**Hand-over note: slide storage box, histology and teaching customers**

I visited a hospital histology lab and the teaching-set supplier that packs for it. Both need a small storage box that files 25 finished microscope slides. Loose slides now chip and scratch each other, and nobody can tell which is which.

**What goes in**
- ISO 8037-1 slides, 76 x 26 x 1 mm. Older stock runs 75 to 76.2 mm long, 25 to 26 mm wide and 0.9 to 1.2 mm thick, and must fit too.
- Slides may not touch each other. Nothing may touch their faces except over the last 5 mm at each end.
- They must stay in their places if the shut box is turned over.

**How it is used**
- Gloved fingers pick out one slide at a time, so at least 6 mm of its top edge must be free.
- Each slide needs a handwritten line that can be read while the box is in use.
- Opening should take 5 to 20 N. A full box picked up by its top must not come open.
- Full boxes are stacked fifteen high. None of that load may reach the glass, and a nudge must not slide a box off.

**Limits**
- Shut, it must go into shelf compartments of 160 x 100 x 40 mm.
- Empty mass: 150 g at most, as teaching sets are carried and posted.
- Storage and transport at -20 to 60 °C.
- It is wiped with mild detergent, or briefly with 70% ethanol. Slides go in dry, with the mountant set.

**Business**
- 100,000 boxes a year.
- Factory cost aim: 1.00 euro each, without slides. The buyer compares price first, so every extra piece or hand operation will be questioned.

**Design reasoning**

**What 25 slides ask for**

A slide weighs 4.9 g, so 25 add 123 g. With an empty box near 130 g, a full one weighs about 0.25 kg, or 2.5 N. Fifteen high puts 14 x 2.5 = 35 N on the lowest box; I design for 50 N. The other loads are small: the pull on the lid, a thumb on its middle, and a slide let go above the floor.

**Slides on their long edge**

Standing on a short end, a slide is 76 mm tall and the compartment is 40 mm. Lying flat, six fit in a 160 x 100 mm layer, so 25 need five layers, and the user lifts trays to reach the lowest. On the long edge, all 25 show at once in one row.

The height then adds up: 0.75 mm feet, 3 mm floor, 1 mm liner, 26 mm glass, 1 mm headroom, 0.3 mm card, 2.2 mm ceiling and 0.75 mm stacking ridges make 35 mm.

**Slots that hold only the ends**

Each long wall carries 26 ribs, which form 25 slots at 5.2 mm pitch. A slot is 1.7 mm wide at the floor and 2.0 mm at the top, so a 1.2 mm slide enters freely. Between the ribs the long walls stand 77.9 mm apart at the liner's face, which leaves a 76.2 mm slide 1.7 mm of end play.

The rib rows are 69 mm apart at the floor. A slide pushed against one wall has 4.4 mm of that end between ribs, inside the 5 mm allowed. A 75 mm slide in the same position still overlaps the ribs at its far end by 1.3 mm.

Pitch decides whether leaning neighbours touch. I estimate 1.5 mm between two standard slides that lean together, and 0.35 mm for the shortest, thinnest pair lifted against the lid. At 4.5 mm pitch that worst pair would touch. The compartment would allow 5.9 mm, but the box would grow by 17 mm.

The rib noses are 2.2 mm wide and bevelled to a 60° V, which gives a 3 mm mouth and at least 0.5 mm of lead-in a side. Above a knee 6 mm from the floor, the noses curve back into the wall and end about 1 mm below the rim.

**A loose lid instead of a hinge**

A hinged lid stays with its box, but it needs a hinge and a latch, and the cost aim questions both. A plain lid that grips by friction needs neither. Set down beside the box, it also shows the written index.

The seam sits halfway up the glass. A lip rises 5 mm above the base's shoulder, and seated slides stand 8 mm above the lip, or 7 mm if they are 25 mm wide.

**Grip from four small pads**

A lip that is tight all round would have to spread the stiff corners of the lid, and ordinary moulding scatter would make it loose or jammed. So the lip runs free with 0.25 mm a side. Four low pads, 100 mm apart along the long sides, stand 0.45 mm proud of it and press 0.2 mm into the longer, softer skirt walls.

I estimate that skirt and lip together yield at 48 N/mm at a pad, still to be tested. Each pad then presses with 0.2 x 48 = 9.6 N. At friction 0.4, less 0.017 for the 1° taper, the pull-off is 4 x 9.6 x 0.383 = 15 N. With 0.1 mm more or less interference it is 22 or 7 N.

The top 2 mm of each pad curves back into the lip, so a lid put on crooked rides over it. The skirt's edge then lands on the shoulder, which is the stop.

**High-impact polystyrene for both halves**

At 100,000 a year, a wooden box would need 50 sawn slots each time, and formed sheet cannot make slots 1.7 mm wide and 18 mm deep. Injection moulding makes ribs, lip and feet in one shot.

Polypropylene would resist solvents better. It shrinks by about 1.5%, against 0.5% for polystyrene: 1.25 mm against 0.4 mm over the 83 mm skirt. Scatter grows with shrinkage, and this fit lives on 0.2 mm. High-impact polystyrene wins; plain polystyrene is too brittle for a box that is carried about.

**What the mould asks of the shape**

Both halves draw straight, with no undercut. Each parts 0.4 mm from the seam, where the rounding of its outer edge ends, with a gate on one long edge that leaves a scar 0.1 mm proud. Walls have at least 1° of draft and rib flanks 0.5°. The slots are steel fins on the core. Ribs and walls run into the floor with R0.75, which ends 0.25 mm below the liner's face and so never lifts a slide.

The lid has even 2.4 mm walls. The base's walls are solid, 4.2 mm at the ends and about 4.5 mm at the sides, because they carry both the shoulder and the lip. Thinner, cored walls would save resin but leave deep pockets underneath to collect dirt, and the mass limit allows solid ones. The price is slow cooling, about 45 s by estimate, and some sink where ribs join. In each corner, where two walls and a rib meet, a 3.5 mm hole 12 mm deep cores the lump from below.

**Stacking without loading the glass**

Four L-shaped feet, 0.75 mm high, stand round four ridges on the lid below with about 0.4 mm of play a side. They land 10 mm in from the edges, near the corners, where the ceiling is well supported. The load goes down the skirt to the shoulder. The rim's flat is 1.5 mm wide and about 450 mm round, so 50 N gives under 0.1 MPa.

**Liner and index**

A bare floor is cheaper, but a slide let go at the rib tops falls 18 mm onto hard plastic. A 1 mm cork sheet with a self-adhesive back cushions it. It lies against the rounding of one rib row and leaves a 3.5 mm strip bare along the other for slot numbers, which are not in the model yet.

The index is a 0.3 mm white card that covers the lid's ceiling: 25 lines at 5 mm take 125 of its 134.6 mm. Both are cut on steel-rule dies. Nothing else is bought but adhesive tape and, for boxes that are posted or carried in teaching sets, a band; the slides are the user's.

**Order of assembly**

1. Trim the gates and let both mouldings settle.
2. Press the liner onto the floor.
3. Tape the card to the lid's ceiling.
4. Press the lid on and check the pull-off force on samples.

**Check against the brief**

- **Slide sizes and 25 places:** met, 25 slots at least 1.7 mm wide for 1.2 mm glass, and 77.9 mm between the walls for 76.2 mm.
- **No contact between slides:** 0.35 mm at the worst, by estimate; to be tested. A cover glass uses part of that.
- **Faces touched only over the last 5 mm:** met, 4.4 mm.
- **Slides stay put when turned over:** met. They can lift 1 mm, or 2 mm if 25 mm wide, between ribs 18 mm high.
- **Free top edge of 6 mm:** met, 7 mm at the least.
- **A written line for each slide:** 25 lines fit, in 125 of the card's 134.6 mm, and can be read in the lid beside the box. To tie each line to its slide, the slot numbers must still be added to the base.
- **Opening at 5 to 20 N:** 15 N nominal, by estimate. Missed at the tight end of the scatter, 22 N. Tuning the pads in the steel only shifts this 15 N spread, which is as wide as the range allowed, so the snap described below must replace them. An aged lid may fall below 5 N.
- **Lifting by the top:** missed over the box's life. A new lid holds, by estimate: at friction 0.4 it takes at least 7 N, and a full base weighs 2 N. Polystyrene relaxes, and an aged, loose lid may hold little more than 2 N; to be tested. Carry the box by its base. That is no cure: before release the pads must become a snap that holds without bent walls, tested for 5 to 20 N, new and aged. Still to be worked out are the height and slopes of its beads, the give of the walls behind them, and how the moulds release the undercut that it puts in each half. With the pads, 0.1 mm of scatter already shifts the pull-off by 7 N, so the snap needs softer springs than these walls. The model has only the friction pads.
- **Fifteen high, glass unloaded:** the load path avoids the glass; ceiling sag to be tested. A 20 N push on mid-lid takes an estimated 0.6 of the 1 mm headroom.
- **Nudging a stack:** feet and ridges overlap by 0.75 mm; to be tested. They do not resist lifting.
- **Compartment:** met, 141 x 88.1 x 35 mm with the gate scar, in 160 x 100 x 40 mm.
- **Empty mass:** met, 128 g, or about 131 g with a band, of the 150 g allowed.
- **-20 to 60 °C:** suits the resin unloaded, as it softens only near 90 °C and its rubber keeps it tough in the cold. Creep of the ceiling in a stack at 60 °C is still to be worked out; grip after warm storage to be tested.
- **Wiping:** the resin suits detergent and brief ethanol; cracking at the strained pads is to be tested. Cork and card can only be dusted. Whether the inside is wiped too must be asked of the buyer; if so, this is missed, and both need a wipeable material. Xylene and acetone attack the box.
- **100,000 a year:** met with one mould for each half; the base's 45 s of cooling adds up to 1,250 of the year's 8,760 h.
- **1.00 euro:** not costed. Resin, machine time, moulds, sheets and handwork must be added up before release. Two mouldings in one resin, two die-cut sheets and no hinge or latch serve it. Where a band is supplied, it adds to the cost.

One weakness lies outside these targets. A full box that falls 10 cm brings 0.25 J, and pulling the lid off takes about 0.03 J, so it can open. Boxes that will be posted, or carried in teaching sets, are therefore sold with a hook-and-loop band, 20 x 300 mm and about 3 g. It does not stretch like rubber, and it can be opened and shut again in class. Round the middle of the shut box it needs 246 mm, which leaves 54 mm to overlap. It is thicker than the 0.75 mm gap between stacked boxes, so it comes off before stacking. A fall with the band on is to be tested. For boxes without one the risk stays: even a snap that held the full 20 N allowed along the whole 5 mm lip would take up only 0.1 J. The box is drawn open, without its band.

design.py (build123d, millimetres) builds the pieces and their assembly, and ends with product, the parts list, where each made piece names the folder of its shop programs. Its other words: bodies: what moves as one, the first standing still; joins: how the copies of a body hold; joints: a tree, each at 0 in the pose drawn; after: joints that move first; holds_by: the pair that keeps a setting, or hand, or load; loose: taken away before the rest moves; stops: copies that meet at the end of a range; order: each copy with the way it comes from, and how far; show: about six seconds of the product at work; prop: only held or worked on; yearly: how many are made in a year; spec: the ratings, loads, sizes and flows of such a product; turn: leaves its place by turning.

FILE: design.py
from math import radians, tan

from build123d import *


# Both halves; z = 0 is the seam
LENGTH, WIDTH, HEIGHT = 141, 88, 35
CORNER, BACK_EDGE, SEAM_EDGE, INNER_EDGE, DRAFT = 2.5, 1.5, 0.4, 0.5, 1
FLOOR_T, CEILING_T = 3, 2.2
GATE_W, GATE_DEPTH, GATE_SIDES, GATE_SCAR = 6, 1.8, 80, 0.1  # the trimmed gate, halfway along one long edge

# Stacking: the corner feet of a base stand round the corner ridges of the lid below
FOOT_H, FOOT_W, FOOT_LEG, FOOT_DRAFT = 0.75, 1.4, 12, 10
FOOT_INSET, STACK_PLAY = 10, 0.3

# Lid
LID_H, SKIRT = 16.5, 2.4
CEILING_Z = LID_H - CEILING_T
SKIRT_L, SKIRT_W = LENGTH - 2 * SKIRT, WIDTH - 2 * SKIRT  # inside, at the rim

# Base
BASE_H = HEIGHT - LID_H - 2 * FOOT_H
SIDE_DRAFT = 2.5  # the long sides follow the slope of the well, so that the solid walls stay even
FLOOR_Z = FLOOR_T - BASE_H
LIP_H, LIP_CORNER, LEAD_IN = 5, 2, 0.5
LIP_PLAY, GRIP = 0.25, 0.2  # a side: the lip runs free, and four low pads on its long sides spread the skirt
PAD_R, PAD_PITCH = 15, 100  # in place of a straight, tight lip, which moulding scatter would loosen or jam
RAMP_H, RAMP_DEPTH = 2, 0.6  # a pad curves back into the lip, so that a cocked lid rides over it
LIP_L, LIP_W = SKIRT_L - 2 * LIP_PLAY, SKIRT_W - 2 * LIP_PLAY
MOUTH_L, MOUTH_W = 132.8, 79.6

# Slots
SLOTS, PITCH = 25, 5.2
SLOT_SPAN, SLOT_W, RIB_DRAFT = 77.8, 1.7, 0.5  # slide slot for ISO 8037-1 slides, at the foot of the wall
RIB_NOSE, NOSE_DRAFT = 2.2, 2  # behind its nose a rib widens on two bevels, which steer a slide in
RIB_GAP = 69  # between the two rows, on the floor
RIB_KNEE, RIB_TOP = -8, 4  # the nose curves back into the wall between these heights
ROOT_R = FLOOR_T / 4  # at the foot of ribs and walls; it ends below the cork's face, clear of the slides

# Two walls and an end rib meet in each corner of the base; a round pin cores that lump from below
PIN_D, PIN_DEPTH, PIN_DRAFT, PIN_TIP = 3.5, 12, 2, 1

# Linings and contents
CORK_L, CORK_W = 130.5, 64
CORK_X = (RIB_GAP - CORK_W) / 2 - ROOT_R  # laid along one rib row; the slot numbers on the bare strip are left off
CARD_L, CARD_W = 134.6, 81.6
CORK_T, CARD_T, DIE_CORNER = 1, 0.3, 0.5
SLIDE_L, SLIDE_W, SLIDE_T = 76, 26, 1  # ISO 8037-1
FILLED = (5, 8, 11, 15, 19)  # the slots that hold a slide

OPEN, LID_EDGE = 136.5, (-45.8, -4.8)
LIFT = 25  # takes the lid clear of the slides, and a slide clear of the lip


def slope(angle):
    return tan(radians(angle))


def half_slot(z):
    """From the middle of a slot to a rib's flank."""
    return SLOT_W / 2 + (z - FLOOR_Z) * slope(RIB_DRAFT)


def rib_row():
    foot, top, in_wall = (RIB_GAP / 2, FLOOR_Z), (MOUTH_W / 2, RIB_TOP), (MOUTH_W + LIP_W) / 4
    knee = (RIB_GAP / 2 + (RIB_KNEE - FLOOR_Z) * slope(NOSE_DRAFT), RIB_KNEE)
    with BuildPart() as row:
        with BuildSketch(Plane.XZ):
            with BuildLine():
                rise = Line(foot, knee)
                curve = TangentArc(knee, top, tangent=rise % 1)
                Polyline(top, (in_wall, RIB_TOP), (in_wall, FLOOR_Z), foot)
            make_face()
        extrude(amount=MOUTH_L / 2, both=True)
        # slots
        with BuildSketch(Plane.XY.offset(RIB_TOP)), GridLocations(0, PITCH, 1, SLOTS):
            Rectangle(WIDTH, 2 * half_slot(RIB_TOP))
        extrude(amount=FLOOR_Z - RIB_TOP, taper=RIB_DRAFT, mode=Mode.SUBTRACT)
        # their mouths: a 60 degree V that runs up the nose
        with BuildSketch(Plane.XY.offset(FLOOR_Z)), Locations((RIB_GAP / 2, 0)), GridLocations(0, PITCH, 1, SLOTS):
            RegularPolygon((PITCH - RIB_NOSE) / 2 / slope(30), 3)
        sweep(path=Plane.XZ * Wire([rise, curve]), mode=Mode.SUBTRACT)
    return row.part


def gate_section():
    with BuildSketch() as gate:
        Trapezoid(GATE_W, GATE_DEPTH, GATE_SIDES, align=(Align.CENTER, Align.MIN))
    return gate.sketch


def shell_blank(height, side_draft):
    """The outside of either half, seam down."""
    with BuildPart() as blank:
        with BuildSketch():
            RectangleRounded(WIDTH, LENGTH, CORNER)
        with BuildSketch(Plane.XY.offset(height)):
            RectangleRounded(WIDTH - 2 * height * slope(side_draft), LENGTH - 2 * height * slope(DRAFT), CORNER)
        loft(ruled=True)
        fillet(blank.faces().sort_by(Axis.Z)[-1].edges(), BACK_EDGE)
        fillet(blank.faces().sort_by(Axis.Z)[0].edges(), SEAM_EDGE)
        # gate scar
        with BuildSketch(Plane.YZ.offset(WIDTH / 2 + GATE_SCAR)):
            add(gate_section().moved(Pos(Y=SEAM_EDGE)))
        extrude(amount=-SEAM_EDGE)
    return blank.part


def stacking_corners(inset):
    length, width = LENGTH - 2 * inset, WIDTH - 2 * inset
    with BuildPart() as corners:
        with BuildSketch():
            Rectangle(width, length)
            Rectangle(width - 2 * FOOT_W, length - 2 * FOOT_W, mode=Mode.SUBTRACT)
            Rectangle(width - 2 * FOOT_LEG, LENGTH, mode=Mode.SUBTRACT)
            Rectangle(WIDTH, length - 2 * FOOT_LEG, mode=Mode.SUBTRACT)
        extrude(amount=FOOT_H, taper=FOOT_DRAFT)
    return corners.part


def friction_pad():
    ramp_z = LIP_H - RAMP_H
    crest = PAD_R - ramp_z * slope(DRAFT)
    with BuildPart() as pad:
        with BuildSketch(Plane.XZ):
            with BuildLine():
                flank = Line((PAD_R, 0), (crest, ramp_z))
                ramp = TangentArc(flank @ 1, (crest - RAMP_DEPTH, LIP_H), tangent=flank % 1)
                Polyline(ramp @ 1, (0, LIP_H), (0, 0), flank @ 0)
            make_face()
        revolve(axis=Axis.Z)
    return pad.part


def make_base():
    with BuildPart() as base:
        add(shell_blank(BASE_H, SIDE_DRAFT), rotation=(180, 0, 0))
        # lip, with its friction pads
        with BuildSketch():
            RectangleRounded(LIP_W, LIP_L, LIP_CORNER)
        extrude(amount=LIP_H, taper=DRAFT)
        fillet(base.faces().sort_by(Axis.Z)[-1].edges(), LEAD_IN)
        with GridLocations(SKIRT_W + 2 * (GRIP - PAD_R), PAD_PITCH, 2, 2):
            add(friction_pad())
        # well: its long walls lead the slides' ends down to the span of the slots
        with BuildSketch(Plane.XY.offset(LIP_H)):
            Rectangle(MOUTH_W, MOUTH_L)
        with BuildSketch(Plane.XY.offset(FLOOR_Z)):
            Rectangle(SLOT_SPAN, MOUTH_L - 2 * (LIP_H - FLOOR_Z) * slope(DRAFT))
        loft(ruled=True, mode=Mode.SUBTRACT)
        # ribs; they and the walls are rounded into the floor
        with PolarLocations(0, 2):
            add(rib_row())
        fillet(base.faces().filter_by(Plane.XY).sort_by_distance((0, 0, FLOOR_Z))[0].edges(), ROOT_R)
        # corner coring
        with BuildSketch(Plane.XY.offset(-BASE_H)), GridLocations(MOUTH_W, MOUTH_L, 2, 2):
            Circle(PIN_D / 2)
        extrude(amount=PIN_DEPTH, taper=PIN_DRAFT, mode=Mode.SUBTRACT)
        fillet(base.edges(Select.LAST).group_by(Axis.Z)[-1], PIN_TIP)
        # feet
        with Locations((0, 0, -BASE_H)):
            add(stacking_corners(FOOT_INSET), rotation=(180, 0, 0))
    return base.part


def make_lid():
    with BuildPart() as lid:
        add(shell_blank(LID_H, DRAFT))
        with BuildSketch():
            Rectangle(SKIRT_W, SKIRT_L)
        extrude(amount=CEILING_Z, taper=DRAFT, mode=Mode.SUBTRACT)
        fillet(lid.edges(Select.LAST), INNER_EDGE)
        # stacking ridges
        with Locations((0, 0, LID_H)):
            add(stacking_corners(FOOT_INSET + FOOT_W + STACK_PLAY))
    return lid.part


def make_liner():
    with BuildPart() as liner:
        with BuildSketch():
            RectangleRounded(CORK_W, CORK_L, DIE_CORNER)
        extrude(amount=CORK_T)
    return liner.part


def make_card():
    with BuildPart() as card:
        with BuildSketch():
            RectangleRounded(CARD_W, CARD_L, DIE_CORNER)
        extrude(amount=CARD_T)
    return card.part


def make_slide():
    with BuildPart() as slide:
        Box(SLIDE_L, SLIDE_W, SLIDE_T, align=(Align.CENTER, Align.MAX, Align.MIN))
    return slide.part


BASE = Location((0, 0, LENGTH / 2), (90, 0, 0))
LID = Pos(*LID_EDGE) * Rot(Z=-OPEN) * Pos(X=WIDTH / 2) * BASE


def in_slot(number):
    """A slide with one edge on the cork and its ends on the ribs under its slot."""
    cork_z = FLOOR_Z + CORK_T
    y = ((SLOTS + 1) / 2 - number) * PITCH - half_slot(cork_z)
    return BASE * Location((0, y, cork_z), (RIB_DRAFT - 90, 0, 0))


if __name__ == "__main__":
    slide = make_slide()
    assembly = Compound(children=[
        BASE * make_base(),  # Base-1
        BASE * Pos(CORK_X, 0, FLOOR_Z) * make_liner(),  # Cork liner-1
        LID * make_lid(),  # Lid-1
        LID * Pos(Z=CEILING_Z - CARD_T) * make_card(),  # Index card-1
        *[in_slot(number) * slide for number in FILLED],  # Slide
    ])

CHORD = (BASE * Pos(Z=LIFT)).position - LID.position
POLE = LID.position + CHORD / 2 + CHORD.rotate(Axis.Z, 90) / (2 * slope(OPEN / 2))
SLIDES = dict(enumerate(FILLED, 1))
FRONT, GREEN = [0, -1, 0], "#3aa85c plastic"

BY_LID = {"joint": "lid.slide", "grip": "Lid-1", "at": list((LID * Pos(WIDTH / 2, 0, LID_H / 2)).position),
          "hold": "Base-1", "by": [["Lid-1", "Base-1"]], "source": "worked"}
BY_SLIDE = {"joint": "slide 3", "grip": "Slide-3", "at": list((in_slot(SLIDES[3]) * Pos(0, 4 - SLIDE_W, SLIDE_T / 2)).position),
            "hold": "Base-1", "by": [["Slide-3", "Base-1"]], "source": "worked"}
# Each pad bends skirt and lip by GRIP at 48 N/mm; with friction 0.4 the four hold 15 N, or 7 to 22 N over the tolerance
TOUCH, CREST = LIFT - 3.6, LIFT - (LIP_H - RAMP_H - INNER_EDGE)  # the skirt's rim meets the ramps, and has climbed them
LID_ON = [[0, 0.2], [TOUCH, 0.2], [CREST, 9], [LIFT, 16]]
LID_OFF = [[LIFT, 15], [CREST, 8], [TOUCH, 0.2], [0, 0.2]]

product = {
    "name": "25-slot microscope slide box",
    "yearly": 100000,
    "pieces": {
        "Base": {"folder": "base", "material": "HIPS", "finish": GREEN},
        "Lid": {"folder": "lid", "material": "HIPS", "finish": GREEN},
        "Cork liner": {"folder": "liner", "material": "cork", "finish": "cork"},
        "Index card": {"folder": "card", "material": "card", "finish": "white card"},
        "Slide": {"bought": "microscope slide 76 x 26 x 1, ISO 8037-1", "material": "soda-lime glass",
                  "finish": "clear", "grams": 4.9, "prop": True},  # the user's, sold apart from the box
    },
    "bodies": {"base": ["Base-1", "Cork liner-1"], "lid": ["Lid-1", "Index card-1"],
               **{f"slide {k}": [f"Slide-{k}"] for k in SLIDES}},
    "joins": [["Cork liner-1", "Base-1", "glue"], ["Index card-1", "Lid-1", "glue"]],  # a self-adhesive back and tape, not drawn
    "joints": [
        {"name": "lid", "type": "turn-slide", "on": "base", "moves": "lid", "at": list(POLE), "axis": [0, 1, 0], "about": [0, 0, 1],
         "range": {"turn": [0, OPEN], "slide": [0, LIFT]}, "after": {"lid.turn": OPEN}, "loose": True, "holds_by": ["Lid-1", "Base-1"]},
        *[{"name": f"slide {k}", "type": "slide", "on": "base", "moves": f"slide {k}", "at": list(in_slot(number).position),
           "axis": FRONT, "range": [0, LIFT], "loose": True} for k, number in SLIDES.items()],
    ],
    "stops": [{"joint": "lid.slide", "at": LIFT, "between": ["Lid-1", "Base-1"]},
              *[{"joint": f"slide {k}", "at": 0, "between": [f"Slide-{k}", "Cork liner-1"]} for k in SLIDES]],
    "order": [
        {"put": ["Base-1"]},
        {"put": ["Cork liner-1"], "from": FRONT, "travel": LIFT},
        {"group": "lid", "steps": [{"put": ["Lid-1"]}, {"put": ["Index card-1"], "from": list(-LID.z_axis.direction), "travel": LIFT}]},
        {"put": ["@lid"], "from": [-1, 0, 0], "travel": LIFT},
        {"put": [f"Slide-{k}" for k in SLIDES], "from": FRONT, "travel": LIFT},
    ],
    "show": [
        {"move": {"slide 3": LIFT}, "seconds": 0.8},
        {"move": {"slide 3": 0}, "seconds": 0.8},
        {"move": {"lid.turn": OPEN}, "seconds": 1.3},
        {"move": {"lid.slide": LIFT}, "seconds": 1.2},
        {"move": {"lid.slide": 0}, "seconds": 0.9},
        {"move": {"lid.turn": 0}, "seconds": 1.2},
    ],
    "spec": {
        "size": [None, None, LENGTH],
        "grams": 128,  # empty; the five slides add 25 g
        "mates": [["Base-1", "slide slot"], ["Slide-1", "slide"]],
        "wetted": ["Base-1", "Lid-1"], "meets": ["water", "ethanol"],  # only when wiped down; slides are filed dry
        "range_c": [-20, 60],
        "loads": [{"joint": "lid.slide", "newtons": 50}],  # twenty full boxes on the shut lid, borne by skirt and shoulder, not by the card
        "acts": [
            # The whole box with five slides, gripped by the base
            {"act": "lift", "mate": "box", "grip": "Base-1", "at": list((BASE * Pos(Z=-BASE_H / 2)).position),
             "from": 0, "to": LIFT, "by": ["weight"], "curve": [[0, 1.5], [LIFT, 1.5]], "source": "worked"},
            {"act": "pull lid off", "from": LIFT, "to": 0, "curve": LID_OFF, **BY_LID},
            {"act": "insert slide", "from": LIFT, "to": 0, "curve": [[LIFT, 0.02], [0, 0.02]], **BY_SLIDE},
            {"act": "thin pick", "from": 0, "to": LIFT, "curve": [[0, 0.02], [LIFT, 0.02]], **BY_SLIDE},
            {"act": "press lid on", "from": 0, "to": LIFT, "curve": LID_ON, **BY_LID},
        ],
    },
}
